Builders of welding and assembly cells need a heavy-duty rotary indexing table that turns a loaded fixture between stations. They choose it from a catalogue and bolt it to their own base. The stations change from job to job, so the control must be able to stop the table at any angle, turning endlessly either way. Cables and hoses for the fixture must pass up through the middle. The table works indoors among weld spatter, grinding dust and oil mist. It has to hold its fixture safely when the power fails, and runs from the cell's standard 0.55 kW inverter.

This is a mid-priced product: cost matters, but after stiffness and repeatability. The maker is a machine builder with its own foundry and machine shop. Its lathe takes work up to 280 mm across and 300 mm long, and it cannot grind curved profiles in hardened steel.

| Need | Target or limit |
|---|---|
| Yearly volume | 200 |
| Turning work face | 300 mm across |
| Payload, centred | 1,500 kg (15 kN) |
| Side load, alone | 13 kN |
| Tilting load | 15 kN at 150 mm from the axis |
| Torque held at standstill, power off | 600 N m |
| 90° move, 1,500 kg spread evenly over a 2 m circle | 4 s at most |
| Return to a taught place | within 30 arc seconds each way |
| Clear passage through the middle | at least 50 mm |
| Space with motor and all levers | 700 x 750 x 250 mm high |
| Mass | 160 kg at most |
| Life at full rating | 30,000 running hours |
| Supply | 400 V three-phase, 0.55 kW |

# The design

The tilting load is 15 kN x 0.15 m = 2,250 N m. The largest tooling, taken as a disc, has an inertia of ½ x 1,500 x 1² = 750 kg m². Thirty arc seconds at a drive radius of about 134 mm is only 0.02 mm, so play in the drive decides the layout.

**Any angle, with no play**

A worm wheel or a pinion on a toothed ring would give any angle, but its backlash would have to stay within 0.04 mm in all while the teeth wear. A direct-drive motor has no play, but needs a 600 N m safety brake round the cable passage. A cam with dwells locks well, but fixes the stations for good. I choose a barrel cam whose groove has a constant ratio and no dwell, driving rollers under the dial. The rollers can be preloaded, and the motor control sets every stop.

Twelve rollers give 12 : 1. The motor gives 3.8 N m at 1,380 rpm, which is the 0.55 kW allowed. With a 17.15 : 1 reducer and 81% efficiency the dial gets 3.8 x 17.15 x 12 x 0.81 = 630 N m at 40° per second. A 4 N m brake on the motor holds 4 x 205.8 = 820 N m at the dial.

I don't want a stronger brake, because a power cut drops it at full speed. The rotor counts as about 62 kg m² at the dial (½ x 2.7 x 0.033² x 205.8²), so the largest tooling stops with 823 / (0.81 + 62/750) = 920 N m. That is just under the drive's 945 N m peak, too close for nominal figures to prove, so the motor maker must also guarantee the brake's upper limit and the reducer's efficiency when driven backward.

An in-line motor would overrun the space: cover side 180, flange face 204 and motor 384 already make 768 mm, before any reducer. A right-angle helical-bevel gearmotor lies along the housing instead.

**One bearing, with the rollers outside it**

Two bearings 50 mm apart on a post would each see 2,250 / 0.05 = 45 kN from tilt, and would use up height. One preloaded four-point ring, 100 x 210 x 26, does the job with 28 balls on a 155 mm circle. The worst ball takes (15,000/28 + 4 x 2,250/(28 x 0.155)) / sin 45° = 3.7 kN, for which I estimate a static safety of 3.6. Side load alone puts about 5 x 13,000 / 28 = 2.3 kN on a ball, so tilt decides. Twelve M8 screws hold the inner ring. Tilt adds at most 2 x 2,250 / (12 x 0.06) = 6.3 kN to one of them.

The rollers stand on a 268 mm circle, outside this bearing. They are 30 mm across and reach radius 149, so the dial lifts out through its 300 mm seal with the rollers in place. A 40 mm roller would reach 154 and not pass.

Rated torque puts 630 / 0.134 = 4.7 kN on the roller circle, and I estimate 6.1 kN square to the flank near the end of the stroke, all on one roller. Each roller runs on 22 needles round a 15.2 mm track, which leaves its ring a 4.9 mm wall. The track's root sees 6,100 x 9 / 345 = 160 MPa, or an estimated 450 at its notch; the bearing maker must show that the hardened skin bears this for life. No catalogue has this tread, crown and tapped shank, so a bearing maker supplies rollers and main bearing to order.

The dial is tempered 42CrMo4, 47 mm thick and hard chromed. At 300 mm across it doesn't fit the lathe, so it is flame cut, milled and ground. The stud holes keep to a 0.032 mm zone from the bearing seat, because their pitch sets the preload.

**A cam that needs no grinding after hardening**

The cam is 130 mm across and 170 long, with at least two rollers always in its groove. The rollers on either side of the middle pinch the rib between them by 0.03 mm, and all the play lies behind them. I pick the rollers' grade from the measured rib.

The usual way is to harden the cam and grind it, which this shop can't do. I take wear steel prehardened to 450 HB, in a grade tempered well above nitriding heat, finish-mill the flanks, have an outside hardener nitride them, and polish. The estimated contact pressure is 1,275 MPa at rated torque, against about 1,300 that the core bears for long. That margin is thin, and two estimates don't secure it: the flank's fatigue limit must be proven on nitrided samples before release. A roller with a rounder crown must never be fitted.

The shaft line is 453 mm long and the lathe takes 300, so a drive stub is pressed into the cam shaft. Two tapered bearings carry the shaft, with a ground shim for their preload, and two locknuts set the cam along it and clamp it, so that its key doesn't work loose. Two cone locking rings clamp the stub in the reducer's hollow shaft, so the key's play never reaches the dial. What remains is the reducer's 6 arc minutes, divided by 12: 15 arc seconds each way.

**One casting, half wet and half dry**

A welded housing would need many oil-tight seams round the trough and bosses. At 200 a year a sand casting in grey iron suits better, and it damps. Its body is 360 wide, 430 long and 205 high. A 14 mm wall parts the oil chamber from a dry cable room, open to the floor and to an 80 mm window at the front. The 60 mm centre bore starts there. Four M12 bolts and two dowels fix the housing to the base, and M12 threads in the rear ribs allow upright mounting, with fluid grease in place of oil and the vent plugged.

The drive flange is also cast. Column, shaft, stub and bearing cover are turned; adjusting ring, shim, access cover and pointer are laser cut. Shaft seals run on the chromed dial and column and on the stub. O-rings seal the column, flange and bearing cover, a gasket the access cover, and bonded washers the bearing screws that pass through the dial.

Power and brake supply enter the motor's terminal box on one M23 socket, and the absolute encoder on an M12. A home switch in the cable room looks up at one longer bearing screw across 2 mm.

**Closing it up and getting back in**

Home switch and grease nipple go in first. The cam slides in through the 212 x 140 rear opening, and the shaft is pushed through it from the drive side. Flange and cover then carry the shaft. The dial, with bearing and rollers already fitted, is lowered through its seal and screwed down through its own bore. The locknuts are set through the rear opening until the flanks mark evenly. Column, access cover, oil, gearmotor and pointer follow. For service the dial comes out the same way, once the column, the inner seal and the inner-ring screws are out.

**Against the brief**

- Work face: met, 300 mm.
- Payload, side load and tilt: met by calculation; the bearing maker must confirm.
- Holding torque: met, 820 N m.
- 90° move: met by calculation. 630 / (750 + 62) = 0.78 rad/s², or 44° per second squared. At the 31° per second that the life below allows, it takes 90/31 + 31/44 = 3.6 s before settling, for which 0.4 s is left; that has to be timed.
- Return to a taught place: to be tested. Play takes 15 of the 30 arc seconds, and servo and wind-up take their share, which I must work out before release. Between taught places the milled cam may ripple by an estimated 45 arc seconds each way, which is the price of not grinding it.
- Passage: met, 60 mm. The table itself turns endlessly, but cables and hoses then need a rotary joint, which isn't in the model.
- Space: met, 618 x 644 x 227 mm.
- Mass: met by estimate, about 135 kg.
- Life: met by estimate for rollers and main bearing only. At 40° per second the rollers would reach about 32,000 hours when the load alternates, but 26,000 if it always acts the worse way. The main bearing would reach 26,000 with the full tilting load. Both wear by the turns they make, so the rating plate and manual limit the dial to 31° per second: that gives 26,000 x 40 / 31 = 33,500 hours, which the bearing maker has still to check. For cam flanks, shaft bearings and gearmotor the life isn't worked out yet.
- Supply: met, 400 V and 0.55 kW for the motor; the cabinet must also give 230 V for the brake and 24 V for the home switch. The inverter needs a 12 V encoder input and a braking resistor; I have still to ask the buyer whether the standard one has them.
- Spatter, dust and oil mist: to be tested.
- Price: not costed.

Two weak spots remain. The brake's release rods stand 12 mm above the dial face, so a fixture that sweeps over them, as the 2 m tooling does, must sit on a spacer. None is drawn, and the buyer hasn't agreed to one; otherwise the rods must be shortened. The pointer's line stands 30 mm in front of the scale and reads true only from straight ahead; the encoder does the real positioning.

design.py (build123d, millimetres) builds the pieces and their assembly, and ends with product, the parts list, where each made piece names the folder of its shop programs. Its other words: bodies: what moves as one, the first standing still; joins: how the copies of a body hold; joints: a tree, each at 0 in the pose drawn; couples: gears, screws, belts and cables; cables: drawn only; order: each copy with the way it comes from, and how far; show: about six seconds of the product at work; stands: false if it is held, hung or bolted down; mounted: what a wall, door or bench holds; carries: the load of its use; yearly: how many are made in a year; spec: the ratings, loads, sizes and flows of such a product; drives: what moves each axis; tools: tool points with their payload; unit: two parts of one bought reducer or screw; tolerances: datums, sizes and fits that matter, by piece. Part 1 of 2:

FILE: design.py
"""Barrel-cam rotary indexing table with a 300 mm dial and a right-angle servo gearmotor."""

from math import atan2, cos, degrees, hypot, radians, sin, sqrt, tan, tanh

from build123d import *


# Housing
HALF_WIDTH = 180
HEIGHT = 205
WALL_R = 175
BAND_H = 30
REAR_Y = 210
RIB = 40
BACK_Y = REAR_Y + RIB
FOOT_H, FOOT_HALF, FOOT_CUT = 25, 162.5, 30
REAR_FOOT_H = 14
BOLT_D = 13.5  # ISO 273 clearance for M12
FRONT_BOLTS = [(135, -135), (-135, -135)]
REAR_BOLTS = [(82, 236), (-82, 236)]
BASE_DOWEL_D = 10  # H7, for ISO 8734 pins
BASE_DOWELS = [(150, -114.5), (-120, 236)]
UPRIGHT_HOLES = [(x * (HALF_WIDTH - RIB / 2), z) for x in (1, -1) for z in (65, 165)]  # M12 in the rib ends, for upright mounting with fluid grease and a plugged vent
WINDOW_W, WINDOW_SILL, WINDOW_TOP = 80, 30, 110
ROOM_R = 155
ROOM_BACK, ROOM_TOP = 46, 126
WEB, WEB_ANGLES, WEB_INNER_R = 12, (230, 310), 55
CENTRE_BORE = 60
GALLERY_R, GALLERY_FLOOR = 158, 140  # the ring in which the rollers travel
TROUGH_HALF, TROUGH_R, TROUGH_BACK, TROUGH_TOP = 165, 70, 192, 181  # oil trough round the cam
UNDERSIDE_RELIEF = 18
SIDE_BOSS_X, SIDE_BOSS_R, SIDE_BOSS_TIP_R = 125, 80, 57
BOSS_R, BOSS_TOP = 75, 165  # carries the main bearing
SPIGOT_TOP = 186
REGISTER_D, REGISTER_H = 165, 8  # under the drive flange
OPENING_W, OPENING_H, OPENING_R = 212, 2 * TROUGH_R, 12  # the sill is level with the trough's floor: the cam slides in on a fitter's tray, at its height
PAD_W, PAD_H, PAD_Y = 244, 168, 213
DRAIN_X, DRAIN_DEPTH, DRAIN_SINK_D, DRAIN_SINK, DRAIN_THREAD_DEPTH = 155, 74, 20, 5, 15  # through a rib, centred on the trough's floor
CAST_R = 6
LEAD_IN = 1
EDGE_BREAK = 0.3  # at 45 degrees, on the cut edges and hole mouths that a hand meets; a general note, not modelled
SLIP = 0.04  # off a spigot's diameter
DOWEL_D, DOWEL_L, DOWEL_IN = 8, 20, 12  # the pins that clock the main bearing and the drive flange
PIN_PRESS = 0.02  # off the reamed hole of a pressed m6 pin
SEAL_LEAD = 1.5  # ISO 6194-1: each seal bore opens at 20 degrees over this length
SEAL_FLARE = SEAL_LEAD * tan(radians(20))

# Cam axis, rollers and groove
CAM_Y, CAM_Z = 130, 100
ROLLERS, ROLLER_CIRCLE_R, ROLLER_START = 12, 134, 15
ROLLER_D, ROLLER_W, ROLLER_COLLAR = 30, 22, 1  # they pass inside the outer seal's lip when the dial is lifted
ROLLER_CROWN = 2000  # the radius across the tread: nearly flat, so that the load spreads over the flank and still keeps off its crest
STUD_D, STUD_L, STUD_HOLE_DEPTH, STUD_PRESS = 18, 26, 28, 0.03  # s6 in H7, pressed in and held by its screw
STUD_POSITION = 0.032  # the zone of each stud hole, from the bearing seat: their pitch keeps the rollers preloaded
TRACK_D, NEEDLE_D, NEEDLE_L, NEEDLES = 15.2, 2.5, 17.8, 22  # the stud steps down from its shank to this track, under a full row of DIN 5402-3 needles
NEEDLE_PLAY = 0.01  # on the diameter, class C2
STUD_COLLAR_R, END_PLATE_R, END_PLATE_T = 12, 11, 2  # collar and end plate keep needles and ring on the track
CAM_D, CAM_L, CAM_BORE = 130, 170, 52
GROOVE_FLOOR_R, GROOVE_FILLET = 36.5, 9  # the root is rounded for a ball mill
CREST_CHAMFER = 0.5  # leads the rollers in as the dial is lowered
# The rollers on the two sides of the cam's middle bear on their inner flanks and pinch the rib; all play of the mesh lies behind them.
# The locknuts centre the cam on the dial, and the rollers' grade is picked from the measured rib for a pinch of 0.03
GROOVE_PLAY, CROSSOVER = 0.16, 3  # a roller changes flanks within about 3 degrees of the dial from the middle
# For want of a cam grinder the flanks are not hardened and ground, but finish-milled in prehardened steel, nitrided and polished
GROOVE_FROM, GROOVE_TO, GROOVE_PART, GROOVE_STEP = -620, 700, 120, 15  # degrees round the cam
WORKING_SWING, ENTRY_SWING, ENTRY_FLARE = 35, 6, 0.016  # beyond 35 degrees of the dial the groove opens out
RIB_TRIMS = [(1, -8), (-1, -20)]  # the end, and the y at which the rib's feather edge is cut off there
RIB_TRIM_Z, RIB_TRIM_DEPTH = 38, 12

# Dial
DIAL_D, DIAL_TOP = 300, 215
DIAL_UNDER = 168
DIAL_H = DIAL_TOP - DIAL_UNDER
RECESS_D, RECESS_DEPTH = 150, 7
TOOL_CIRCLE_R, TOOL_HOLES, TOOL_THREAD_DEPTH = 115, 8, 20
TOOL_DOWEL_D, TOOL_DOWEL_DEPTH = 12, 20  # H7, for ISO 8734 pins
DIAL_SCREW_R, DIAL_SCREWS, DIAL_SCREW_START, DIAL_SCREW_SINK = 94, 8, 22.5, 13
ROLLER_SCREW_BORE, ROLLER_SCREW_SINK = 16.5, 10
ROLLER_WASHER = (8.4, 16, 1.6)  # ISO 7089
DIAL_WASHER = (10.7, 16, 1.5)  # a bonded seal, as these screws reach the oil chamber
TICKS, TICK_STEP, TICK_W, TICK_L, TICK_DEPTH = 15, 3, 1.2, 7.5, 0.5
TICK_Z = DIAL_H - 5.5
OUTER_SEAL_D, OUTER_SEAL_W = 340, 18  # DIN 3760, 300 x 340 x 18
INNER_SEAL_D, INNER_SEAL_W = 140, 10  # DIN 3760, 125 x 140 x 10
# Both seals are pressed in first. Dial and column enter them from above on ISO 6194-1 cones, so no lip crosses the ticks
DIAL_CONE, DIAL_CONE_L, COLUMN_CONE, COLUMN_CONE_L = 11, 12, 5.5, 5.5  # off the diameter, and length
DIAL_BORE = 136  # the shoulder on which the inner seal stops
SEAL_PRESS = 0.3  # a shaft seal's rubber jacket is this much larger than its bore

# Main bearing and centre column
BEARING_BORE, BEARING_D, BEARING_W, BEARING_STEP = 100, 210, 25, 1
BALL_D, BALL_CIRCLE_R, BALLS = 15.875, 77.5, 28
INNER_SCREW_R, INNER_SCREWS, INNER_SCREW_SINK = 60, 12, 9  # reached through the dial's bore
GREASE_AT, GREASE_D, NIPPLE_THREAD_DEPTH = (0, -INNER_SCREW_R), 5, 8  # duct from the cable room's ceiling up into the inner ring
RING_DOWEL_AT = (INNER_SCREW_R, 0)  # clocks the inner ring and the adjusting ring to the duct
INNER_RING_Z = DIAL_UNDER - BEARING_STEP
ADJUSTING_T = INNER_RING_Z - BOSS_TOP
COLUMN_D, COLUMN_TOP = 125, DIAL_TOP - RECESS_DEPTH
COLUMN_H, COLUMN_SPIGOT = COLUMN_TOP - SPIGOT_TOP, 7
COLUMN_SCREW_R, COLUMN_SCREWS = 40, 6
COLUMN_RING, COLUMN_CORD, COLUMN_GROOVE_W, COLUMN_GROOVE_DEPTH = 90, 2, 2.7, 1.5  # ISO 3601 O-ring

# Cam shaft and its bearings
SEAT_END, RELIEF_W, RELIEF_D = 81, 3, 47.6
NUT_THREAD, NUT_PITCH, THREAD_END = 50, 1.5, 99  # DIN 981 locknut KM10
NUT_D, NUT_W, TAB_WASHER_T = 70, 11, 1.25
TAB_SLOT_W, TAB_SLOT_FLOOR = 6.35, 22.2  # for the tab of DIN 5406 MB10
SHOULDER_D, SHOULDER_X = 46, 108
TAPER_BORE, TAPER_D, TAPER_W, CUP_W = 40, 68, 19, 14.5  # ISO 355, 32008 X
JOURNAL_D, JOURNAL_END = TAPER_BORE + 0.02, 128  # m5
NOSE_D, NOSE_END = 39.5, 168
CAM_KEY = (16, 10, 100, 6, 4.3)  # DIN 6885: width, height, length, depth in the shaft, depth in the hub
DRIVE_KEY = (8, 7, 70, 4, 3.3)  # DIN 6885
KEY_PRESS = 0.02  # the keyways in the shafts are P9
SOCKET_D, SOCKET_DEPTH = 24, 40  # the drive end is a stub of its own, as the lathe takes 300
STUB_PRESS, STUB_SPIGOT_L = 0.05, 38
STUB_COLLAR_D, STUB_COLLAR_L = 35, 59.5
DRIVE_D, STUB_L, DRIVE_KEY_AT = 30, 157, 107  # 30 g6 for the reducer's hollow shaft
# Two cone locking rings on the stub's end grip the hollow shaft with 130 N m, so the key's play never reaches the dial
LOCK_BORE, LOCK_W, LOCK_RINGS, LOCK_SEAT_L = 25, 6.3, 2, 11
LOCK_WASHER_D, LOCK_WASHER_T = DRIVE_D - 0.4, 10  # a thick disc, guided in the hollow shaft, takes the screw's force out to the cones

# Bearing cover and drive flange
COVER_D, COVER_T, COVER_PLAY = 125, 12, 0.4
COVER_SCREW_R, COVER_SCREWS = 52.5, 6
COVER_X = HALF_WIDTH - COVER_T
JACK_HOLES, JACK_THREAD = 2, 8  # two of the screw holes are tapped, to draw the cover out; the heads hide them
SIDE_BORE, SPIGOT_END_X, CUP_SHOULDER_D = 90, 112, 60  # the shoulder clears the cage of a 32008 X
CUP_BACK_X = SHOULDER_X + TAPER_W
CUP_PRESS = 0.03  # the cups' seats are P7
SHIM_T = 2  # under the cover's flange; ground to the measured gap, up to 2.6 with the widest bearings
COVER_SEAT_X = COVER_X - SHIM_T
SIDE_RING, SIDE_CORD, SIDE_GROOVE_D, SIDE_GROOVE_W, SIDE_GROOVE_IN = 85, 3, 85.2, 4, 6  # ISO 3601 O-ring
FLANGE_D, FLANGE_T = 198, 16
FLANGE_X = HALF_WIDTH + REGISTER_H
FLANGE_SCREW_R, FLANGE_SCREWS = 67.5, 6
DOWEL_SLOT_W, DOWEL_SLOT_L = 8.05, 10  # radial: the spigot alone centres the flange, and the dowel only clocks it
B5_D, B5_T, B5_SPIGOT, B5_RECESS, B5_BOLT_R = 160, 10, 110, 4, 65  # IEC 60072 flange B5 160
SHAFT_SEAL_D, SHAFT_SEAL_W, SEAL_SHOULDER_D = 52, 7, 44  # DIN 3760, 35 x 52 x 7

# Access cover
ACCESS_W, ACCESS_H, ACCESS_R, ACCESS_T = 240, 166, 10, 7.94
GASKET_T, GASKET_FITTED = 1.5, 1.25  # as cut, and under the tightened cover
ACCESS_SCREW_X, ACCESS_SCREW_Z = ACCESS_W / 2 - 7, ACCESS_H / 2 - 7
ACCESS_SCREWS = [(x * ACCESS_SCREW_X / 2, z * ACCESS_SCREW_Z) for x in range(-2, 3) for z in (-1, 1)] + [(x * ACCESS_SCREW_X, z * ACCESS_SCREW_Z / 3) for x in (-1, 1) for z in (-1, 1)]
SIGHT_AT, VENT_AT = (0, 0), (55, 54)
SIGHT_THREAD, PLUG_THREAD, PLUG_PITCH = 20, 12, 1.5

# Zero pointer and home switch
POINTER_W, POINTER_H, POINTER_T, POINTER_SCREW_X, POINTER_LINE = 40, 10, 1.52, 15, 0.3
POINTER_R, POINTER_FLAT_Y = 0.5, 178.5
SWITCH_ANGLE, SWITCH_D, SWITCH_L = 247.5, 12, 34  # its plug hangs behind the window; its collar stops the face 2 under the target, half its range
SPOT_D, SPOT_DEPTH = 24, 1.5  # spot faces in the ceiling, for the switch and the grease nipple
SPOT_Z = ROOM_TOP + SPOT_DEPTH
SWITCH_AT = (DIAL_SCREW_R * cos(radians(SWITCH_ANGLE)), DIAL_SCREW_R * sin(radians(SWITCH_ANGLE)))

# Gearmotor; along the motor, sizes run from its flange toward the fan
GEAR_X, MOTOR_DROP, MOTOR_REACH = -288, 8.5, 139
GEAR_HALF, GEAR_TOP, GEAR_UNDER, GEAR_BOSS_R, GEAR_BOSS_END = 48, 63, 98, 55, 57.5
HOLLOW_D, HOLLOW_HALF, CAP_PRESS = 45, 60, 0.08
GEAR_FLANGE = -GEAR_X - FLANGE_X - FLANGE_T
MOTOR_FLANGE_R, MOTOR_SHAFT_D = 60, 17
FRAME_HALF, FRAME_FROM, FRAME_TO = 64, 46, 196
CORE_R, AIR_GAP_R, CORE_FROM, CORE_TO = 55, 33, 62, 148
COWL_HALF, COWL_FROM, COWL_TAPER, COWL_END, COWL_WALL = 69.5, 174, 363, 384.5, 1.5
COWL_SEAMS = (224, 261, 311)
BRAKE_R, BRAKE_END = 48, 256
LEVER_AT, LEVER_ANGLE, LEVER_L, LEVER_TILTS = 236.5, 33, 158, (-6.5, 2.2)
BOX_HALF, BOX_FROM, BOX_TO, BOX_IN, BOX_SEAM, BOX_OUT = 57.5, 81, 191, 73, 108, 150
LEAD_X, LEAD_Y = -60, 10  # where the brake and encoder leads pass the end shield

# Drive
MOTOR_TORQUE, MOTOR_RPM, REDUCER_RATIO, EFFICIENCY = 3.8, 1380, 17.15, 0.81
BRAKE_TORQUE = 4
DIAL_SPEED_LIMIT = 31  # degrees per second, on the rating plate and in the manual: the motor could give 40, but rollers and main bearing wear by the turns they make
REDUCER_PLAY = 6  # minutes of arc: the only play in the drive, 15 seconds each way at the dial

# ISO metric screws: pitch, clearance hole, head diameter, key, counterbore, its depth
METRIC = {3: (0.5, 3.4, 5.5, 2.5, 6.5, 3.4), 6: (1, 6.6, 10, 5, 11, 6.5), 8: (1.25, 9, 13, 6, 14.5, 9),
          10: (1.5, 11, 16, 8, 18, 11), 12: (1.75, 13.5, 18, 10, 20, 13)}
TAP_DRILL = {3: 2.5, 6: 5, 8: 6.8, 10: 8.5, 12: 10.2}
THREAD_DEPTH = {"inner ring": 19.5, "column": 12, "cover": 15, "flange": 15.5, "access": 13, "upright": 20, "pointer": 5.4, "stub": 22}

UP = (Align.CENTER, Align.CENTER, Align.MIN)
DOWN = (Align.CENTER, Align.CENTER, Align.MAX)

CAM_AXIS = Axis((0, CAM_Y, CAM_Z), (1, 0, 0))

# Faces of the housing, each with z pointing out of it
COVER_FACE = Plane((COVER_SEAT_X, CAM_Y, CAM_Z), x_dir=(0, 0, -1), z_dir=(1, 0, 0))
DRIVE_FACE = Plane((-FLANGE_X, CAM_Y, CAM_Z), x_dir=(0, 0, 1), z_dir=(-1, 0, 0))
ACCESS_FACE = Plane((0, PAD_Y, CAM_Z), x_dir=(-1, 0, 0), z_dir=(0, 1, 0))
POINTER_FACE = Plane((0, -POINTER_FLAT_Y, HEIGHT - POINTER_H / 2), x_dir=(1, 0, 0), z_dir=(0, -1, 0))
DRAIN_FACE = Plane((DRAIN_X, BACK_Y - DRAIN_SINK, CAM_Z - TROUGH_R), x_dir=(-1, 0, 0), z_dir=(0, 1, 0))


def outline(points, plane=Plane.XZ):
    """A face through the points; on the default plane it is the half section (radius, z) of a round piece."""
    with BuildSketch(plane) as sketch:
        with BuildLine():
            Polyline(*points, close=True)
        make_face()
    return sketch.sketch


def ring(bore, outside, start, end):
    """The half section of a plain ring."""
    return outline([(bore / 2, start), (outside / 2, start), (outside / 2, end), (bore / 2, end)])


def drill_depth(size, depth):
    """How deep the tap drill goes under a blind thread."""
    return depth + (2 if size == 3 else 3) * METRIC[size][0]


def tapped(size, depth):
    """A blind tapped hole, from z = 0 down."""
    core, bottom = TAP_DRILL[size] / 2, -drill_depth(size, depth)
    with BuildPart() as hole:
        revolve(outline([(0, 0), (size / 2, 0), (size / 2, -depth), (core, -depth), (core, bottom), (0, bottom)]), axis=Axis.Z)
    return hole.part


# ---------------------------------------------------------------- housing

def window_shape(start, end):
    """The arched cable window, between two values of -y."""
    spring = WINDOW_TOP - WINDOW_W / 2
    with BuildPart() as window:
        with BuildSketch(Plane.XZ.offset(start)):
            with Locations((0, WINDOW_SILL)):
                Rectangle(WINDOW_W, spring - WINDOW_SILL, align=(Align.CENTER, Align.MIN))
            with Locations((0, spring)):
                Circle(WINDOW_W / 2)
        extrude(amount=end - start)
    return window.part


def cable_room(bottom):
    """The dry room under the front half, open to the floor, with two webs in it that run out to the feet."""
    with BuildPart() as room:
        with BuildSketch(Plane.XY.offset(bottom)) as plan:
            with BuildLine():
                ThreePointArc((-ROOM_R, 0), (0, -ROOM_R), (ROOM_R, 0))
                Polyline((ROOM_R, 0), (ROOM_R, ROOM_BACK), (-ROOM_R, ROOM_BACK), (-ROOM_R, 0))
            make_face()
            for angle in WEB_ANGLES:
                with PolarLocations(WEB_INNER_R + ROOM_R / 2, 1, angle):
                    SlotOverall(ROOM_R, WEB, mode=Mode.SUBTRACT)
            fillet([v for v in plan.vertices() if abs(v.Y) > 1 and hypot(v.X, v.Y) > ROOM_R - 1], 2 * CAST_R)
        extrude(amount=ROOM_TOP - bottom)
        fillet(room.edges().group_by(Axis.Z)[-1], CAST_R)
    return room.part


def underside_relief(bottom):
    """The shallow hollow under the oil trough."""
    front = CAM_Y - TROUGH_R
    with BuildPart() as relief:
        with BuildSketch(Plane.XY.offset(bottom)):
            with Locations((0, (front + TROUGH_BACK) / 2)):
                RectangleRounded(2 * TROUGH_HALF, TROUGH_BACK - front, 2 * CAST_R)
        extrude(amount=UNDERSIDE_RELIEF - bottom)
        fillet(relief.edges().group_by(Axis.Z)[-1], CAST_R)
    return relief.part


def oil_chamber(top):
    """The trough round the cam, less the two bearing bosses, and the gallery in which the rollers travel."""
    front, floor = CAM_Y - TROUGH_R, CAM_Z - TROUGH_R
    boss = [(0, SIDE_BOSS_X), (SIDE_BOSS_TIP_R, SIDE_BOSS_X), (SIDE_BOSS_R, TROUGH_HALF - 2 * CAST_R), (SIDE_BOSS_R, HALF_WIDTH), (0, HALF_WIDTH)]
    with BuildPart() as chamber:
        with BuildSketch(Plane.YZ) as section:
            with Locations((front, floor)):
                Rectangle(TROUGH_BACK - front, TROUGH_TOP - floor, align=Align.MIN)
            fillet(section.vertices().group_by(Axis.Y)[-1].sort_by(Axis.X)[0], TROUGH_TOP - CAM_Z - 2 * CAST_R)
            fillet([v for v in section.vertices() if v.X > CAM_Y + 30 or v.Y < floor + 1], 2 * CAST_R)
        extrude(amount=TROUGH_HALF, both=True)
        fillet(chamber.faces().filter_by(Axis.X).edges(), CAST_R)
        for way in (1, -1):
            revolve(outline(boss, Plane(CAM_AXIS.position, x_dir=(0, 0, -1), z_dir=(0, -way, 0))), axis=CAM_AXIS, mode=Mode.SUBTRACT)
        with BuildSketch(Plane.XZ) as gallery:
            with Locations((BOSS_R, GALLERY_FLOOR)):
                Rectangle(GALLERY_R - BOSS_R, top - GALLERY_FLOOR, align=Align.MIN)
            fillet(gallery.vertices().group_by(Axis.Y)[0], CAST_R - 1)
        revolve(axis=Axis.Z)
    return chamber.part


def foot_outline():
    """The plan of the two front feet."""
    near, far = FOOT_HALF - FOOT_CUT, FOOT_HALF
    return [(-far, 0), (-far, -near), (-near, -far), (near, -far), (far, -near), (far, 0)]


def side_bore(depth):
    """The half section of the bore for a cover's spigot, with its lead-in."""
    r = SIDE_BORE / 2
    return [(0, 0), (r + LEAD_IN, 0), (r, -LEAD_IN), (r, -depth), (0, -depth)]


def oil_drain():
    """The drain from its plug's seat at z = 0 to the point of the drill."""
    sink, thread, core, tip = DRAIN_SINK_D / 2, PLUG_THREAD / 2, (PLUG_THREAD - PLUG_PITCH) / 2, DRAIN_SINK - DRAIN_DEPTH
    with BuildPart() as drain:
        revolve(outline([(0, DRAIN_SINK), (sink, DRAIN_SINK), (sink, 0), (thread, 0), (thread, -DRAIN_THREAD_DEPTH), (core, -DRAIN_THREAD_DEPTH),
                         (core, tip + core * tan(radians(31))), (0, tip)]), axis=Axis.Z)
    return drain.part


def make_housing():
    seal_r, seal_floor, spigot_r = OUTER_SEAL_D / 2, HEIGHT - OUTER_SEAL_W, (BEARING_BORE - SLIP) / 2
    with BuildPart() as housing:
        # D-shaped body, band, rear ribs, feet and pads
        Cylinder(WALL_R, HEIGHT, align=UP)
        with Locations((0, 0, HEIGHT)):
            Cylinder(HALF_WIDTH, BAND_H, align=DOWN)
        with Locations((0, BACK_Y / 2, 0)):
            Box(2 * HALF_WIDTH, BACK_Y, HEIGHT, align=UP)
        with Locations((0, REAR_Y, REAR_FOOT_H)):
            Box(2 * (HALF_WIDTH - RIB), RIB, HEIGHT, align=(Align.CENTER, Align.MIN, Align.MIN), mode=Mode.SUBTRACT)
        extrude(outline(foot_outline(), Plane.XY), amount=FOOT_H, dir=(0, 0, 1))
        with BuildSketch(ACCESS_FACE):
            RectangleRounded(PAD_W, PAD_H, OPENING_R)
        extrude(amount=REAR_Y - PAD_Y)
        with Locations(DRIVE_FACE):
            Cylinder(REGISTER_D / 2, REGISTER_H, align=DOWN)
        # Cored rooms and openings
        add(oil_chamber(HEIGHT), mode=Mode.SUBTRACT)
        add(cable_room(0), mode=Mode.SUBTRACT)
        add(underside_relief(0), mode=Mode.SUBTRACT)
        add(window_shape(ROOM_R - WEB, HALF_WIDTH), mode=Mode.SUBTRACT)
        with Locations((0, 0, ROOM_TOP)):
            Cylinder(CENTRE_BORE / 2, HEIGHT, align=UP, mode=Mode.SUBTRACT)
        with BuildSketch(ACCESS_FACE):
            RectangleRounded(OPENING_W, OPENING_H, OPENING_R)
        extrude(amount=TROUGH_BACK - 2 * CAST_R - PAD_Y, mode=Mode.SUBTRACT)
        # Top: seal bore, bearing seat with its spigot, O-ring groove
        revolve(outline([(0, HEIGHT), (seal_r + SEAL_FLARE, HEIGHT), (seal_r, HEIGHT - SEAL_LEAD), (seal_r, seal_floor), (BOSS_R + 1, seal_floor),
                         (BOSS_R + 1, BOSS_TOP), (spigot_r, BOSS_TOP), (spigot_r, SPIGOT_TOP - LEAD_IN / 2),
                         (spigot_r - LEAD_IN / 2, SPIGOT_TOP), (0, SPIGOT_TOP)]), axis=Axis.Z, mode=Mode.SUBTRACT)
        revolve(ring(COLUMN_RING, COLUMN_RING + 2 * COLUMN_GROOVE_W, SPIGOT_TOP - COLUMN_GROOVE_DEPTH, SPIGOT_TOP), axis=Axis.Z, mode=Mode.SUBTRACT)
        with Locations((0, 0, BOSS_TOP)), PolarLocations(INNER_SCREW_R, INNER_SCREWS, ROLLER_START):
            add(tapped(8, THREAD_DEPTH["inner ring"]), mode=Mode.SUBTRACT)
        with Locations((0, 0, SPIGOT_TOP)), PolarLocations(COLUMN_SCREW_R, COLUMN_SCREWS):
            add(tapped(6, THREAD_DEPTH["column"]), mode=Mode.SUBTRACT)
        with Locations((*RING_DOWEL_AT, BOSS_TOP)):
            Cylinder((DOWEL_D - PIN_PRESS) / 2, DOWEL_IN + 1, align=DOWN, mode=Mode.SUBTRACT)
        # Ceiling of the cable room: home switch and grease duct
        with Locations((*SWITCH_AT, ROOM_TOP), (*GREASE_AT, ROOM_TOP)):
            Cylinder(SPOT_D / 2, SPOT_DEPTH, align=UP, mode=Mode.SUBTRACT)
        with Locations((*SWITCH_AT, SPOT_Z)):
            Cylinder(SWITCH_D / 2, GALLERY_FLOOR - SPOT_Z, align=UP, mode=Mode.SUBTRACT)
        with Locations((*GREASE_AT, SPOT_Z)):
            Cylinder(GREASE_D / 2, BOSS_TOP - SPOT_Z, align=UP, mode=Mode.SUBTRACT)
            Cylinder(6 / 2, NIPPLE_THREAD_DEPTH, align=UP, mode=Mode.SUBTRACT)
        # Sides: cover recess, the two bores in line, their screws
        for face, x in ((COVER_FACE, COVER_SEAT_X), (DRIVE_FACE, FLANGE_X)):
            revolve(face.location * outline(side_bore(x - SIDE_BOSS_X + 1)), axis=Axis(face.origin, face.z_dir), mode=Mode.SUBTRACT)
        with Locations(COVER_FACE):
            Cylinder(COVER_D / 2, SHIM_T + COVER_T, align=UP, mode=Mode.SUBTRACT)
            with PolarLocations(COVER_SCREW_R, COVER_SCREWS):
                add(tapped(6, THREAD_DEPTH["cover"]), mode=Mode.SUBTRACT)
        with Locations(DRIVE_FACE):
            with PolarLocations(FLANGE_SCREW_R, FLANGE_SCREWS):
                add(tapped(8, THREAD_DEPTH["flange"]), mode=Mode.SUBTRACT)
            with Locations((0, FLANGE_SCREW_R)):
                Cylinder((DOWEL_D - PIN_PRESS) / 2, DOWEL_IN + 1, align=DOWN, mode=Mode.SUBTRACT)
        # Rear: access cover screws, threads for upright mounting, oil drain
        with Locations(ACCESS_FACE), Locations(*ACCESS_SCREWS):
            add(tapped(6, THREAD_DEPTH["access"]), mode=Mode.SUBTRACT)
        with Locations(*[Plane((x, BACK_Y, z), z_dir=(0, 1, 0)) for x, z in UPRIGHT_HOLES]):
            add(tapped(12, THREAD_DEPTH["upright"]), mode=Mode.SUBTRACT)
        with Locations(DRAIN_FACE):
            add(oil_drain(), mode=Mode.SUBTRACT)
        # Front: flat and screws for the pointer
        with Locations(POINTER_FACE):
            Box(2 * POINTER_W, POINTER_H, POINTER_H, align=UP, mode=Mode.SUBTRACT)
            with Locations((POINTER_SCREW_X, 0), (-POINTER_SCREW_X, 0)):
                add(tapped(3, THREAD_DEPTH["pointer"]), mode=Mode.SUBTRACT)
        # Base: bolt and dowel holes
        with Locations(*FRONT_BOLTS, *REAR_BOLTS):
            Cylinder(BOLT_D / 2, FOOT_H, align=UP, mode=Mode.SUBTRACT)
        with Locations(*BASE_DOWELS):
            Cylinder(BASE_DOWEL_D / 2, FOOT_H, align=UP, mode=Mode.SUBTRACT)
    return housing.part


# ---------------------------------------------------------------- dial and centre

def tick_places():
    """x and y of the floor of each tick on the dial's rim."""
    angles = [radians(TICK_STEP * (k - TICKS // 2)) for k in range(TICKS)]
    return [(DIAL_D / 2 * sin(a), TICK_DEPTH - DIAL_D / 2 * cos(a)) for a in angles]


def make_dial():
    r, seat, bore, recess, c = DIAL_D / 2, BEARING_D / 2, INNER_SEAL_D / 2, RECESS_D / 2, LEAD_IN / 2
    ledge = DIAL_H - RECESS_DEPTH
    with BuildPart() as dial:
        revolve(outline([(seat + LEAD_IN, 0), (r - DIAL_CONE / 2, 0), (r, DIAL_CONE_L), (r, DIAL_H - LEAD_IN), (r - LEAD_IN, DIAL_H), (recess + c, DIAL_H), (recess, DIAL_H - c),
                         (recess, ledge), (bore + SEAL_FLARE, ledge), (bore, ledge - SEAL_LEAD), (bore, ledge - INNER_SEAL_W), (DIAL_BORE / 2, ledge - INNER_SEAL_W),
                         (DIAL_BORE / 2, BEARING_W), (seat, BEARING_W), (seat, LEAD_IN)]), axis=Axis.Z)
        with Locations((0, 0, DIAL_H)):
            with PolarLocations(ROLLER_CIRCLE_R, ROLLERS, ROLLER_START):
                CounterBoreHole(METRIC[8][1] / 2, ROLLER_SCREW_BORE / 2, ROLLER_SCREW_SINK)
            with PolarLocations(DIAL_SCREW_R, DIAL_SCREWS, DIAL_SCREW_START):
                CounterBoreHole(METRIC[10][1] / 2, METRIC[10][4] / 2, DIAL_SCREW_SINK)
            with PolarLocations(TOOL_CIRCLE_R, TOOL_HOLES, DIAL_SCREW_START):
                add(tapped(12, TOOL_THREAD_DEPTH), mode=Mode.SUBTRACT)
            with PolarLocations(TOOL_CIRCLE_R, 2, 90):
                Hole(TOOL_DOWEL_D / 2, TOOL_DOWEL_DEPTH)
        with PolarLocations(ROLLER_CIRCLE_R, ROLLERS, ROLLER_START):
            Cylinder(STUD_D / 2, STUD_HOLE_DEPTH, align=UP, mode=Mode.SUBTRACT)
            Cone(STUD_D / 2 + c, STUD_D / 2, c, align=UP, mode=Mode.SUBTRACT)
        for x, y in tick_places():
            with BuildSketch(Plane((x, y, TICK_Z), x_dir=(0, 0, 1), z_dir=(0, -1, 0))):
                SlotOverall(TICK_L, TICK_W)
            extrude(amount=2 * TICK_DEPTH, mode=Mode.SUBTRACT)
    return dial.part


def make_centre_column():
    r, spigot, bore, c = COLUMN_D / 2, (BEARING_BORE - SLIP) / 2, CENTRE_BORE / 2, LEAD_IN / 2
    with BuildPart() as column:
        revolve(outline([(bore + c, 0), (spigot - c, 0), (spigot, c), (spigot, COLUMN_SPIGOT), (r - COLUMN_CONE / 2, COLUMN_SPIGOT), (r, COLUMN_SPIGOT + COLUMN_CONE_L),
                         (r, COLUMN_H - c), (r - c, COLUMN_H), (bore + c, COLUMN_H), (bore, COLUMN_H - c), (bore, c)]), axis=Axis.Z)
        with Locations((0, 0, COLUMN_H)), PolarLocations(COLUMN_SCREW_R, COLUMN_SCREWS):
            CounterBoreHole(METRIC[6][1] / 2, METRIC[6][4] / 2, METRIC[6][5])
    return column.part


ADJUSTING_BORE, ADJUSTING_D = BEARING_BORE + 1, 2 * BOSS_R - 3


def make_adjusting_ring():  # ground to set the dial's height
    with BuildPart() as adjusting:
        with BuildSketch():
            Circle(ADJUSTING_D / 2)
            Circle(ADJUSTING_BORE / 2, mode=Mode.SUBTRACT)
            with PolarLocations(INNER_SCREW_R, INNER_SCREWS, ROLLER_START):
                Circle(METRIC[8][1] / 2, mode=Mode.SUBTRACT)
            with Locations(GREASE_AT, RING_DOWEL_AT):
                Circle(METRIC[DOWEL_D][1] / 2, mode=Mode.SUBTRACT)
        extrude(amount=ADJUSTING_T)
    return adjusting.part


def make_zero_pointer():
    with BuildPart() as pointer:
        with BuildSketch():
            RectangleRounded(POINTER_W, POINTER_H, POINTER_R)
            with Locations((POINTER_SCREW_X, 0), (-POINTER_SCREW_X, 0)):
                Circle(METRIC[3][1] / 2, mode=Mode.SUBTRACT)
        extrude(amount=POINTER_T)
        with Locations((0, 0, POINTER_T)):
            Box(POINTER_LINE, POINTER_H, POINTER_LINE, align=DOWN, mode=Mode.SUBTRACT)
    return pointer.part


# ---------------------------------------------------------------- cam and shaft

def roller_contact(turn, radius, side):
    """Where a roller on its circle touches the flank on that side, so many degrees round the cam and at that radius:
    the place along the cam, and the angle that the cam has turned by then."""
    swing, height = turn / ROLLERS, radius
    for _ in range(12):
        beyond = max(abs(swing) - WORKING_SWING, 0)
        eased = radians(swing - (beyond - ENTRY_SWING * tanh(beyond / ENTRY_SWING)) * (1 if swing > 0 else -1))
        along, across = ROLLER_CIRCLE_R * sin(eased) + ROLLERS * height, ROLLER_CIRCLE_R * cos(eased)
        play = GROOVE_PLAY * (1 + side * tanh(swing / CROSSOVER)) / 2
        reach = side * (ROLLER_D / 2 + play) / hypot(along, across)
        offset = across - CAM_Y + reach * across
        height = sqrt(radius ** 2 - offset ** 2)
        swing = (turn + degrees(atan2(offset, height))) / ROLLERS
    return ROLLER_CIRCLE_R * sin(radians(swing)) + reach * along + side * ENTRY_FLARE * beyond ** 2, swing * ROLLERS


def groove_section(turn):
    """The groove in a plane through the cam's axis."""
    foot, top, rise = GROOVE_FLOOR_R + GROOVE_FILLET, CAM_D / 2 - CREST_CHAMFER, CREST_CHAMFER + 1
    radii = [foot + (top - foot) * k / 3 for k in range(4)]
    left, right = ([(roller_contact(turn, r, side)[0], r) for r in radii] for side in (-1, 1))
    floor = [(left[0][0] + GROOVE_FILLET, GROOVE_FLOOR_R), (right[0][0] - GROOVE_FILLET, GROOVE_FLOOR_R)]
    with BuildSketch(Plane.XZ.rotated((turn, 0, 0))) as section:
        with BuildLine():
            Spline(*reversed(left))
            RadiusArc(left[0], floor[0], -GROOVE_FILLET)
            Line(*floor)
            RadiusArc(floor[1], right[0], -GROOVE_FILLET)
            Spline(*right)
            Polyline(right[-1], (right[-1][0] + rise, top + rise), (left[-1][0] - rise, top + rise), left[-1])
        make_face()
    return section.sketch


def make_barrel_cam():  # one right-hand groove of constant ratio
    r, bore, end = CAM_D / 2, CAM_BORE / 2, CAM_L / 2
    with BuildPart() as cam:
        Cylinder(r, CAM_L, rotation=(0, 90, 0))
        for start in range(GROOVE_FROM, GROOVE_TO, GROOVE_PART):
            loft([groove_section(turn) for turn in range(start, start + GROOVE_PART + 1, GROOVE_STEP)], mode=Mode.SUBTRACT)
        for way, y in RIB_TRIMS:
            with Locations((way * end, y - way * r, RIB_TRIM_Z)):
                Box(2 * RIB_TRIM_DEPTH, CAM_D, r, align=UP, mode=Mode.SUBTRACT)
        revolve(outline([(-end, 0), (-end, bore + LEAD_IN), (LEAD_IN - end, bore), (end - LEAD_IN, bore), (end, bore + LEAD_IN), (end, 0)]), axis=Axis.X, mode=Mode.SUBTRACT)
        Box(CAM_L, bore + CAM_KEY[4], CAM_KEY[0], align=(Align.CENTER, Align.MIN, Align.CENTER), mode=Mode.SUBTRACT)
    return cam.part


def shaft_half(end, nose):
    """One half of the cam shaft from the middle outward, as (radius, z); nose is the last step's radius."""
    seat, relief, thread, c = (CAM_BORE - SLIP / 2) / 2, RELIEF_D / 2, NUT_THREAD / 2, LEAD_IN
    points = [(seat, SEAT_END - c), (seat - c, SEAT_END), (relief, SEAT_END), (relief, SEAT_END + RELIEF_W), (thread, SEAT_END + RELIEF_W),
              (thread, THREAD_END - 1.5), (thread - 1.5, THREAD_END), (SHOULDER_D / 2, THREAD_END), (SHOULDER_D / 2, SHOULDER_X), (JOURNAL_D / 2, SHOULDER_X)]
    if end > JOURNAL_END:
        points += [(JOURNAL_D / 2, JOURNAL_END), (nose, JOURNAL_END + c)]
    return points + [(nose, end - c), (nose - c, end)]


def make_cam_shaft():
    width, _, length, depth, _ = CAM_KEY
    socket = [(SOCKET_D / 2 + LEAD_IN, -NOSE_END), (SOCKET_D / 2, LEAD_IN - NOSE_END), (SOCKET_D / 2, SOCKET_DEPTH - NOSE_END), (0, SOCKET_DEPTH - NOSE_END)]
    with BuildPart() as shaft:
        revolve(outline([(0, JOURNAL_END), *reversed(shaft_half(JOURNAL_END, JOURNAL_D / 2)), *[(r, -z) for r, z in shaft_half(NOSE_END, NOSE_D / 2)], *socket]), axis=Axis.Z)
        with BuildSketch(Plane((0, CAM_BORE / 2 - depth, 0), x_dir=(0, 0, 1), z_dir=(0, 1, 0))):
            SlotOverall(length, width - KEY_PRESS)
        extrude(amount=depth, mode=Mode.SUBTRACT)
        with BuildSketch(Plane((0, TAB_SLOT_FLOOR, 0), x_dir=(0, 0, 1), z_dir=(0, 1, 0))):
            with Locations(*[(way * (SEAT_END + RELIEF_W + JOURNAL_END) / 2, 0) for way in (1, -1)]):
                SlotCenterToCenter(JOURNAL_END - SEAT_END - RELIEF_W, TAB_SLOT_W)
        extrude(amount=depth, mode=Mode.SUBTRACT)
    return shaft.part


def stub_outline():
    """The drive stub from its spigot to its keyed end and the seat of the locking rings, as (radius, z)."""
    spigot, collar, end, seat, c = (SOCKET_D + STUB_PRESS) / 2, STUB_COLLAR_D / 2, (DRIVE_D - SLIP / 2) / 2, (LOCK_BORE - SLIP / 2) / 2, LEAD_IN
    step = STUB_L - LOCK_SEAT_L
    return [(spigot - c, -STUB_SPIGOT_L), (spigot, 2 * c - STUB_SPIGOT_L), (spigot, 0), (collar, 0), (collar, STUB_COLLAR_L - 4 * c), (collar - 1.5 * c, STUB_COLLAR_L),
            (end, STUB_COLLAR_L), (end, step - c / 2), (end - c / 2, step), (seat, step), (seat, STUB_L - c / 2), (seat - c / 2, STUB_L)]


def make_drive_stub():
    width, _, length, depth, _ = DRIVE_KEY
    with BuildPart() as stub:
        revolve(outline([(0, -STUB_SPIGOT_L), *stub_outline(), (0, STUB_L)]), axis=Axis.Z)
        with BuildSketch(Plane((0, DRIVE_D / 2 - depth, DRIVE_KEY_AT), x_dir=(0, 0, 1), z_dir=(0, 1, 0))):
            SlotOverall(length, width - KEY_PRESS)
        extrude(amount=depth, mode=Mode.SUBTRACT)
        with Locations((0, 0, STUB_L)):
            add(tapped(10, THREAD_DEPTH["stub"]), mode=Mode.SUBTRACT)
    return stub.part


def make_locking_washer():
    with BuildPart() as washer:
        Cylinder(LOCK_WASHER_D / 2, LOCK_WASHER_T, align=UP)
        chamfer(washer.edges().filter_by(GeomType.CIRCLE), LEAD_IN / 2)
        Hole(METRIC[10][1] / 2)
    return washer.part


# ---------------------------------------------------------------- covers

CUP_DEPTH = CUP_BACK_X - SPIGOT_END_X


def spigot_outline(length):
    """A cover's spigot from the flange to its end, and the seat of the bearing cup inside it, as (radius, z)."""
    r, cup = (SIDE_BORE - SLIP) / 2, (TAPER_D - CUP_PRESS) / 2
    return [(r, 0), (r, LEAD_IN - length), (r - LEAD_IN, -length), (cup + LEAD_IN, -length), (cup, LEAD_IN - length),
            (cup, CUP_DEPTH - length), (CUP_SHOULDER_D / 2, CUP_DEPTH - length)]


COVER_SPIGOT_L, FLANGE_SPIGOT_L = COVER_X - SPIGOT_END_X, FLANGE_X - SPIGOT_END_X
SEAL_FLOOR = FLANGE_T - B5_RECESS - SHAFT_SEAL_W


def make_bearing_cover():
    r, c = (COVER_D - COVER_PLAY) / 2, LEAD_IN / 2
    with BuildPart() as cover:
        revolve(outline([(0, COVER_T), (r - c, COVER_T), (r, COVER_T - c), (r, 0), *spigot_outline(COVER_SPIGOT_L),
                         (CUP_SHOULDER_D / 2, 0), (0, 0)]), axis=Axis.Z)
        revolve(ring(SIDE_GROOVE_D, SIDE_BORE, -SIDE_GROOVE_IN - SIDE_GROOVE_W, -SIDE_GROOVE_IN), axis=Axis.Z, mode=Mode.SUBTRACT)
        with Locations((0, 0, COVER_T)), PolarLocations(COVER_SCREW_R, COVER_SCREWS):
            CounterBoreHole(METRIC[6][1] / 2, METRIC[6][4] / 2, METRIC[6][5], COVER_T)
        with Locations((0, 0, COVER_T)), PolarLocations(COVER_SCREW_R, JACK_HOLES):
            Hole(JACK_THREAD / 2, COVER_T)
    return cover.part


def flange_mouth():
    """The drive flange's seal seat and its recess for the reducer, from the inside outward, as (radius, z)."""
    seal, recess, ledge, c = SHAFT_SEAL_D / 2, B5_SPIGOT / 2, FLANGE_T - B5_RECESS, LEAD_IN / 2
    return [(SEAL_SHOULDER_D / 2, SEAL_FLOOR), (seal, SEAL_FLOOR), (seal, ledge - SEAL_LEAD), (seal + SEAL_FLARE, ledge), (recess, ledge), (recess, FLANGE_T - c), (recess + c, FLANGE_T)]


def make_drive_flange():
    r, c = FLANGE_D / 2, LEAD_IN / 2
    with BuildPart() as flange:
        revolve(outline([(r - c, FLANGE_T), (r, FLANGE_T - c), (r, c), (r - c, 0), *spigot_outline(FLANGE_SPIGOT_L),
                         (CUP_SHOULDER_D / 2, 0), (SEAL_SHOULDER_D / 2, 0), *flange_mouth()]), axis=Axis.Z)
        revolve(ring(SIDE_GROOVE_D, SIDE_BORE, -SIDE_GROOVE_IN - SIDE_GROOVE_W, -SIDE_GROOVE_IN), axis=Axis.Z, mode=Mode.SUBTRACT)
        with Locations((0, 0, FLANGE_T)):
            with PolarLocations(FLANGE_SCREW_R, FLANGE_SCREWS):
                CounterBoreHole(METRIC[8][1] / 2, METRIC[8][4] / 2, METRIC[8][5], FLANGE_T)
            with PolarLocations(B5_BOLT_R, 4, 45):
                Hole(8 / 2, FLANGE_T)
        with BuildSketch(), Locations((0, FLANGE_SCREW_R)):
            SlotOverall(DOWEL_SLOT_L, DOWEL_SLOT_W, rotation=90)
        extrude(amount=FLANGE_T, mode=Mode.SUBTRACT)
    return flange.part


SHIM_D, SHIM_BORE = COVER_D - 1, SIDE_BORE + 0.4


def make_preload_shim():  # ground to preload the tapered bearings
    with BuildPart() as shim:
        with BuildSketch():
            Circle(SHIM_D / 2)
            Circle(SHIM_BORE / 2, mode=Mode.SUBTRACT)
            with PolarLocations(COVER_SCREW_R, COVER_SCREWS):
                Circle(METRIC[6][1] / 2, mode=Mode.SUBTRACT)
        extrude(amount=SHIM_T)
    return shim.part


def access_outline():
    """The outline and screw holes that the access cover and its gasket share."""
    with BuildSketch() as plate:
        RectangleRounded(ACCESS_W, ACCESS_H, ACCESS_R)
        with Locations(*ACCESS_SCREWS):
            Circle(METRIC[6][1] / 2, mode=Mode.SUBTRACT)
    return plate.sketch


def make_access_cover():
    with BuildPart() as cover:
        extrude(access_outline(), amount=ACCESS_T)
        with Locations(SIGHT_AT):
            Hole(SIGHT_THREAD / 2)
        with Locations(VENT_AT):
            Hole(PLUG_THREAD / 2)
    return cover.part


def make_access_gasket():
    with BuildPart() as gasket:
        extrude(access_outline(), amount=GASKET_T)
        with BuildSketch():
            RectangleRounded(OPENING_W, OPENING_H, OPENING_R)
        extrude(amount=GASKET_T, mode=Mode.SUBTRACT)
    return gasket.part


# ---------------------------------------------------------------- bought bearings, rollers and seals

RING_GAP = 2.5  # from the ball circle to each ring
BALL_Z = (BEARING_W + BEARING_STEP) / 2

def make_main_inner_ring():
    with BuildPart() as inner:
        revolve(ring(BEARING_BORE, 2 * (BALL_CIRCLE_R - RING_GAP), 0, BEARING_W), axis=Axis.Z)
        chamfer(inner.edges().filter_by(GeomType.CIRCLE), LEAD_IN)
        with Locations((0, 0, BALL_Z)):
            Torus(BALL_CIRCLE_R, BALL_D / 2 + 0.02, mode=Mode.SUBTRACT)
        with Locations((0, 0, BEARING_W)), PolarLocations(INNER_SCREW_R, INNER_SCREWS, ROLLER_START):
            CounterBoreHole(METRIC[8][1] / 2, 7, INNER_SCREW_SINK)
        with Locations(RING_DOWEL_AT):
            Hole(DOWEL_D / 2 + 0.05)
        # The grease way, up and then out to the raceway's apex
        with Locations(GREASE_AT):
            Cylinder(GREASE_D / 2, BALL_Z + GREASE_D / 2, align=UP, mode=Mode.SUBTRACT)
        with Locations(Plane((*GREASE_AT, BALL_Z), z_dir=(0, -1, 0))):
            Cylinder(1.5, BALL_CIRCLE_R - INNER_SCREW_R, align=UP, mode=Mode.SUBTRACT)
    return inner.part


def make_main_outer_ring():
    with BuildPart() as outer:
        revolve(ring(2 * (BALL_CIRCLE_R + RING_GAP), BEARING_D - SLIP / 2, BEARING_STEP, BEARING_STEP + BEARING_W), axis=Axis.Z)
        chamfer(outer.edges().filter_by(GeomType.CIRCLE), LEAD_IN)
        with Locations((0, 0, BALL_Z)):
            Torus(BALL_CIRCLE_R, BALL_D / 2 + 0.02, mode=Mode.SUBTRACT)
        with PolarLocations(DIAL_SCREW_R, DIAL_SCREWS, DIAL_SCREW_START):
            Hole(10 / 2)
    return outer.part


def make_main_ball_row():  # balls in their cage
    with BuildPart() as row:
        revolve(ring(2 * BALL_CIRCLE_R - 2, 2 * BALL_CIRCLE_R + 2, BALL_Z - 2, BALL_Z + 2), axis=Axis.Z)
        with Locations((0, 0, BALL_Z)), PolarLocations(BALL_CIRCLE_R, BALLS, 6):
            Sphere(BALL_D / 2)
    return row.part


def make_main_bearing_seal():  # keeps the grease in from below; above, the grease reaches the inner dial seal's lip
    lip, back, z = BALL_CIRCLE_R - RING_GAP - 0.3, BALL_CIRCLE_R + RING_GAP + 0.1, BEARING_STEP + LEAD_IN  # drawn into both rings
    with BuildPart() as seal:
        revolve(outline([(lip, z), (back, z), (back, z + 2.5), (back - 2, z + 2.5), (lip, z + 0.6)]), axis=Axis.Z)
    return seal.part


def make_taper_cone():  # inner ring with its row of rollers
    r = TAPER_BORE / 2
    with BuildPart() as cone:
        revolve(outline([(r + 1, 0), (27.5, 0), (27.5, 3), (31.9, 3.4), (28.3, 17), (24.5, 17), (24.5, TAPER_W), (r + 1, TAPER_W), (r, TAPER_W - 1), (r, 1)]), axis=Axis.Z)
    return cone.part


def make_taper_cup():
    r, front = TAPER_D / 2, TAPER_W - CUP_W
    with BuildPart() as cup:
        revolve(outline([(31.65, front), (r, front), (r, TAPER_W - 1), (r - 1, TAPER_W), (27.81, TAPER_W)]), axis=Axis.Z)
    return cup.part


RACE_R = (TRACK_D + NEEDLE_PLAY) / 2 + NEEDLE_D  # the ring's bore, outside the needles
TRACK_TOP, TRACK_END = -ROLLER_COLLAR - END_PLATE_T, END_PLATE_T - ROLLER_COLLAR - ROLLER_W


def make_roller_stud():  # tapped shank, collar and hardened track; the end plate, riveted on after needles and ring, is drawn as one with it
    r, under = (STUD_D + STUD_PRESS) / 2, -ROLLER_COLLAR - ROLLER_W
    with BuildPart() as stud:
        revolve(outline([(0, STUD_L), (r - 0.5, STUD_L), (r, STUD_L - 2), (r, 0), (STUD_COLLAR_R, 0), (STUD_COLLAR_R, TRACK_TOP), (TRACK_D / 2, TRACK_TOP),
                         (TRACK_D / 2, TRACK_END), (END_PLATE_R, TRACK_END), (END_PLATE_R, under), (0, under)]), axis=Axis.Z)
        with Locations((0, 0, STUD_L)):
            Hole(8 / 2, 18)
    return stud.part


def make_roller_needles():
    with BuildPart() as row:
        with Locations((0, 0, (TRACK_TOP + TRACK_END) / 2)), PolarLocations((TRACK_D + NEEDLE_D) / 2, NEEDLES):
            Cylinder(NEEDLE_D / 2, NEEDLE_L)
    return row.part


def make_roller_ring():
    r, top, under = ROLLER_D / 2, -ROLLER_COLLAR, -ROLLER_COLLAR - ROLLER_W
    collar, plate, race_top, race_end = STUD_COLLAR_R + 0.1, END_PLATE_R + 0.1, TRACK_TOP - 0.05, TRACK_END + 0.05
    edge = r - ROLLER_CROWN + sqrt(ROLLER_CROWN ** 2 - (ROLLER_W / 2 - 1) ** 2)
    with BuildPart() as roller:
        with BuildSketch(Plane.XZ):
            with BuildLine():
                ThreePointArc((edge, top - 1), (r, (top + under) / 2), (edge, under + 1))
                Polyline((edge, under + 1), (r - 1, under), (plate, under), (plate, race_end), (RACE_R, race_end), (RACE_R, race_top), (collar, race_top),
                         (collar, top), (r - 1, top), (edge, top - 1))
            make_face()
        revolve(axis=Axis.Z)
    return roller.part


def make_shaft_seal(shaft, outside, width):
    """A DIN 3760 AS seal with its closed face at z = width; the lip is drawn 0.2 into its track, the dust lip 0.1."""
    r, o = shaft / 2, (outside + SEAL_PRESS) / 2
    wall = (o - r) / 4
    with BuildPart() as seal:
        revolve(outline([(o, 0), (o, width), (r + 0.3, width), (r - 0.1, 0.92 * width), (r + 0.8, 0.8 * width), (r + 0.8, 0.5 * width), (r - 0.2, 0.3 * width),
                         (r + 0.6, 0.15 * width), (r + wall, 0.15 * width), (r + wall, width - wall), (o - wall, width - wall), (o - wall, 0)]), axis=Axis.Z)
    return seal.part


def make_o_ring(bore, cord):
    with BuildPart() as o_ring:
        Torus((bore + cord) / 2, cord / 2)
    return o_ring.part


# ---------------------------------------------------------------- bought fasteners and fittings

def make_cap_screw(size, length):
    """ISO 4762."""
    _, _, head, key, _, _ = METRIC[size]
    r, edge = size / 2, size / 10
    with BuildPart() as screw:
        revolve(outline([(0, -length), (r - 0.6, -length), (r, 0.6 - length), (r, 0), (head / 2, 0), (head / 2, size - edge), (head / 2 - edge, size), (0, size)]), axis=Axis.Z)
        with BuildSketch(Plane.XY.offset(size)):
            RegularPolygon(key / 2, 6, major_radius=False)
        extrude(amount=-0.55 * size, mode=Mode.SUBTRACT)
    return screw.part


def make_pointer_screw():
    """ISO 7380 M3 x 6."""
    with BuildPart() as screw:
        revolve(outline([(0, -6), (1.15, -6), (1.5, -5.64), (1.5, 0), (2.85, 0), (2.85, 0.25), (2.6, 0.66), (1.55, 1.65), (0, 1.65)]), axis=Axis.Z)
        with BuildSketch(Plane.XY.offset(1.65)):
            RegularPolygon(1, 6, major_radius=False)
        extrude(amount=-1, mode=Mode.SUBTRACT)
    return screw.part


def hexagon(across, z=0):
    with BuildSketch(Plane.XY.offset(z)) as sketch:
        RegularPolygon(across / 2, 6, major_radius=False)
    return sketch.sketch


def make_flange_bolt():
    """ISO 4017 M8 x 20."""
    with BuildPart() as bolt:
        extrude(hexagon(13), amount=5.3)
        Cylinder(4, 20, align=DOWN)
        chamfer(bolt.edges().sort_by(Axis.Z)[0], 0.6)
    return bolt.part


def make_washer(bore, outside, thickness):  # a bonded seal's rubber lip is drawn pressed flat, as one with its steel ring
    with BuildPart() as washer:
        revolve(ring(bore, outside, 0, thickness), axis=Axis.Z)
    return washer.part


def make_locking_ring():  # its inner and outer cone are drawn as one
    with BuildPart() as cones:
        revolve(ring(LOCK_BORE - SLIP / 2, DRIVE_D, 0, LOCK_W), axis=Axis.Z)
    return cones.part


def make_dowel(diameter, length):
    """ISO 2338."""
    with BuildPart() as dowel:
        Cylinder(diameter / 2, length, align=UP)
        chamfer(dowel.edges().filter_by(GeomType.CIRCLE), diameter / 10)
    return dowel.part


def make_key(width, height, length, *_):
    """DIN 6885 A, along z, standing on y = 0."""
    with BuildPart() as key:
        with BuildSketch(Plane((0, 0, 0), x_dir=(0, 0, 1), z_dir=(0, 1, 0))):
            SlotOverall(length, width)
        extrude(amount=height)
    return key.part


def make_locknut():
    """DIN 981 KM10."""
    with BuildPart() as nut:
        revolve(outline([(NUT_THREAD / 2, 0), (30.5, 0), (NUT_D / 2, 2.6), (NUT_D / 2, NUT_W), (NUT_THREAD / 2, NUT_W)]), axis=Axis.Z)
        with PolarLocations(NUT_D / 2, 4):
            Box(5, 6, NUT_W, align=UP, mode=Mode.SUBTRACT)
    return nut.part


def make_tab_washer():
    """DIN 5406 MB10."""  # the outer tab that is bent into the nut's slot is drawn flat
    with BuildPart() as washer:
        with BuildSketch():
            Circle(30.5)
            with PolarLocations(33, 13):
                Rectangle(8, 6)
            Circle(NUT_THREAD / 2 + 0.1, mode=Mode.SUBTRACT)
            with Locations((0, 25)):
                Rectangle(6, 5)
        extrude(amount=TAB_WASHER_T)
    return washer.part


def make_drain_plug():
    """DIN 908 with its sealing ring."""
    with BuildPart() as plug:
        Cylinder(PLUG_THREAD / 2, 10.5, align=DOWN)
        Cylinder(8.5, 4.5, align=UP)
        extrude(hexagon(6, 4.5), amount=-7, mode=Mode.SUBTRACT)
    return plug.part


def make_grease_nipple():
    """DIN 71412 B M6 x 1; its head leans 45 degrees toward y, so that a grease gun's coupler keeps off the ceiling."""
    with BuildPart() as nipple:
        Cylinder(3, 5.5, align=DOWN)
        Box(9, 9, 12.5, align=UP)
        chamfer(nipple.edges().group_by(Axis.Z)[-1].sort_by(Axis.Y)[-1], 5)
        head = Plane((0, 2, 10), z_dir=(0, 1, 1))
        revolve(head.location * outline([(0, 0), (2.4, 0), (2.4, 4.5), (3.25, 6), (3.25, 7), (2, 9.5), (0, 9.5)]), axis=Axis(head.origin, head.z_dir))
        with Locations((0, 0, 9)):
            Cylinder(1.25, 15, align=DOWN, mode=Mode.SUBTRACT)
    return nipple.part


def make_vent():
    with BuildPart() as vent:
        Cylinder(PLUG_THREAD / 2, 9, align=DOWN)
        extrude(hexagon(17), amount=7)
        with Locations((0, 0, 7)):
            Cylinder(7, 8, align=UP)
        with Locations((0, 0, 12)):
            Cylinder(2.5, 21, align=DOWN, mode=Mode.SUBTRACT)
        with Locations((0, 0, 10)):
            Cylinder(1, 16, rotation=(90, 0, 0), mode=Mode.SUBTRACT)
    return vent.part


def make_sight_glass():
    with BuildPart() as glass:
        Cylinder(SIGHT_THREAD / 2, 9, align=DOWN)
        extrude(hexagon(24), amount=8)
        Cylinder(7.5, 9, align=DOWN, mode=Mode.SUBTRACT)
        with Locations((0, 0, 8)):
            Hole(7.5, 2)
    return glass.part


def contacts(radius, count, start, diameter, lead=0):
    """Pins on a circle, as (x, y, diameter, how far it leads the others)."""
    return [(radius * cos(a), radius * sin(a), diameter, lead) for a in (radians(start + 360 * k / count) for k in range(count))]


# Thread and its length, spanner flats, barrel and its length, contacts
# IEC 61076-2-101 M12 A-coded: 4 poles on the home switch, 8 for the encoder
SWITCH_SOCKET = (SWITCH_D, SWITCH_L, 17, 12, 32, contacts(2.5, 4, 45, 1))
SIGNAL_SOCKET = (16, 9, 19, 12, 16, [*contacts(2.75, 7, 180, 0.8), (0, 0, 0.8, 0)])
# M23 power, 4 + 4 poles: the leading earth pin, three phases, and two pins each for brake and thermistor
POWER_SOCKET = (20, 9, 25, 23, 22, [*contacts(3, 1, 0, 2, 1.5), *contacts(3, 4, 0, 2)[1:], *contacts(6.5, 4, 45, 1)])


def make_socket(thread, thread_l, flats, barrel, length, pins):
    """A keyed round socket, screwed in up to its collar at z = 0."""
    with BuildPart() as socket:
        Cylinder(thread / 2, thread_l, align=DOWN)
        extrude(hexagon(flats), amount=5)
        Cylinder(barrel / 2, length, align=UP)
        with Locations((0, 0, length)):
            Hole(barrel / 2 - 1.5, 8)
            with Locations((barrel / 2 - 1.5, 0)):
                Box(2, 1.5, 8, align=DOWN)
        for x, y, diameter, lead in pins:
            with Locations((x, y, 0)):
                Cylinder(diameter / 2, length - 2 + lead, align=UP)
    return socket.part


def make_home_switch():  # its sensing face is the end of the thread
    return make_socket(*SWITCH_SOCKET)


# ---------------------------------------------------------------- bought gearmotor

MOTOR_IN_GEAR = Plane((0, -MOTOR_REACH, -MOTOR_DROP), x_dir=(1, 0, 0), z_dir=(0, -1, 0))
GEAR_BEARING = (HOLLOW_D, 75, 16)  # 6009
GEAR_BEARING_X = 38
FRONT_BEARING, REAR_BEARING = (MOTOR_SHAFT_D, 47, 14), (MOTOR_SHAFT_D, 40, 12)  # 6303 and 6203
FRONT_BEARING_AT, REAR_BEARING_AT = 10, 182
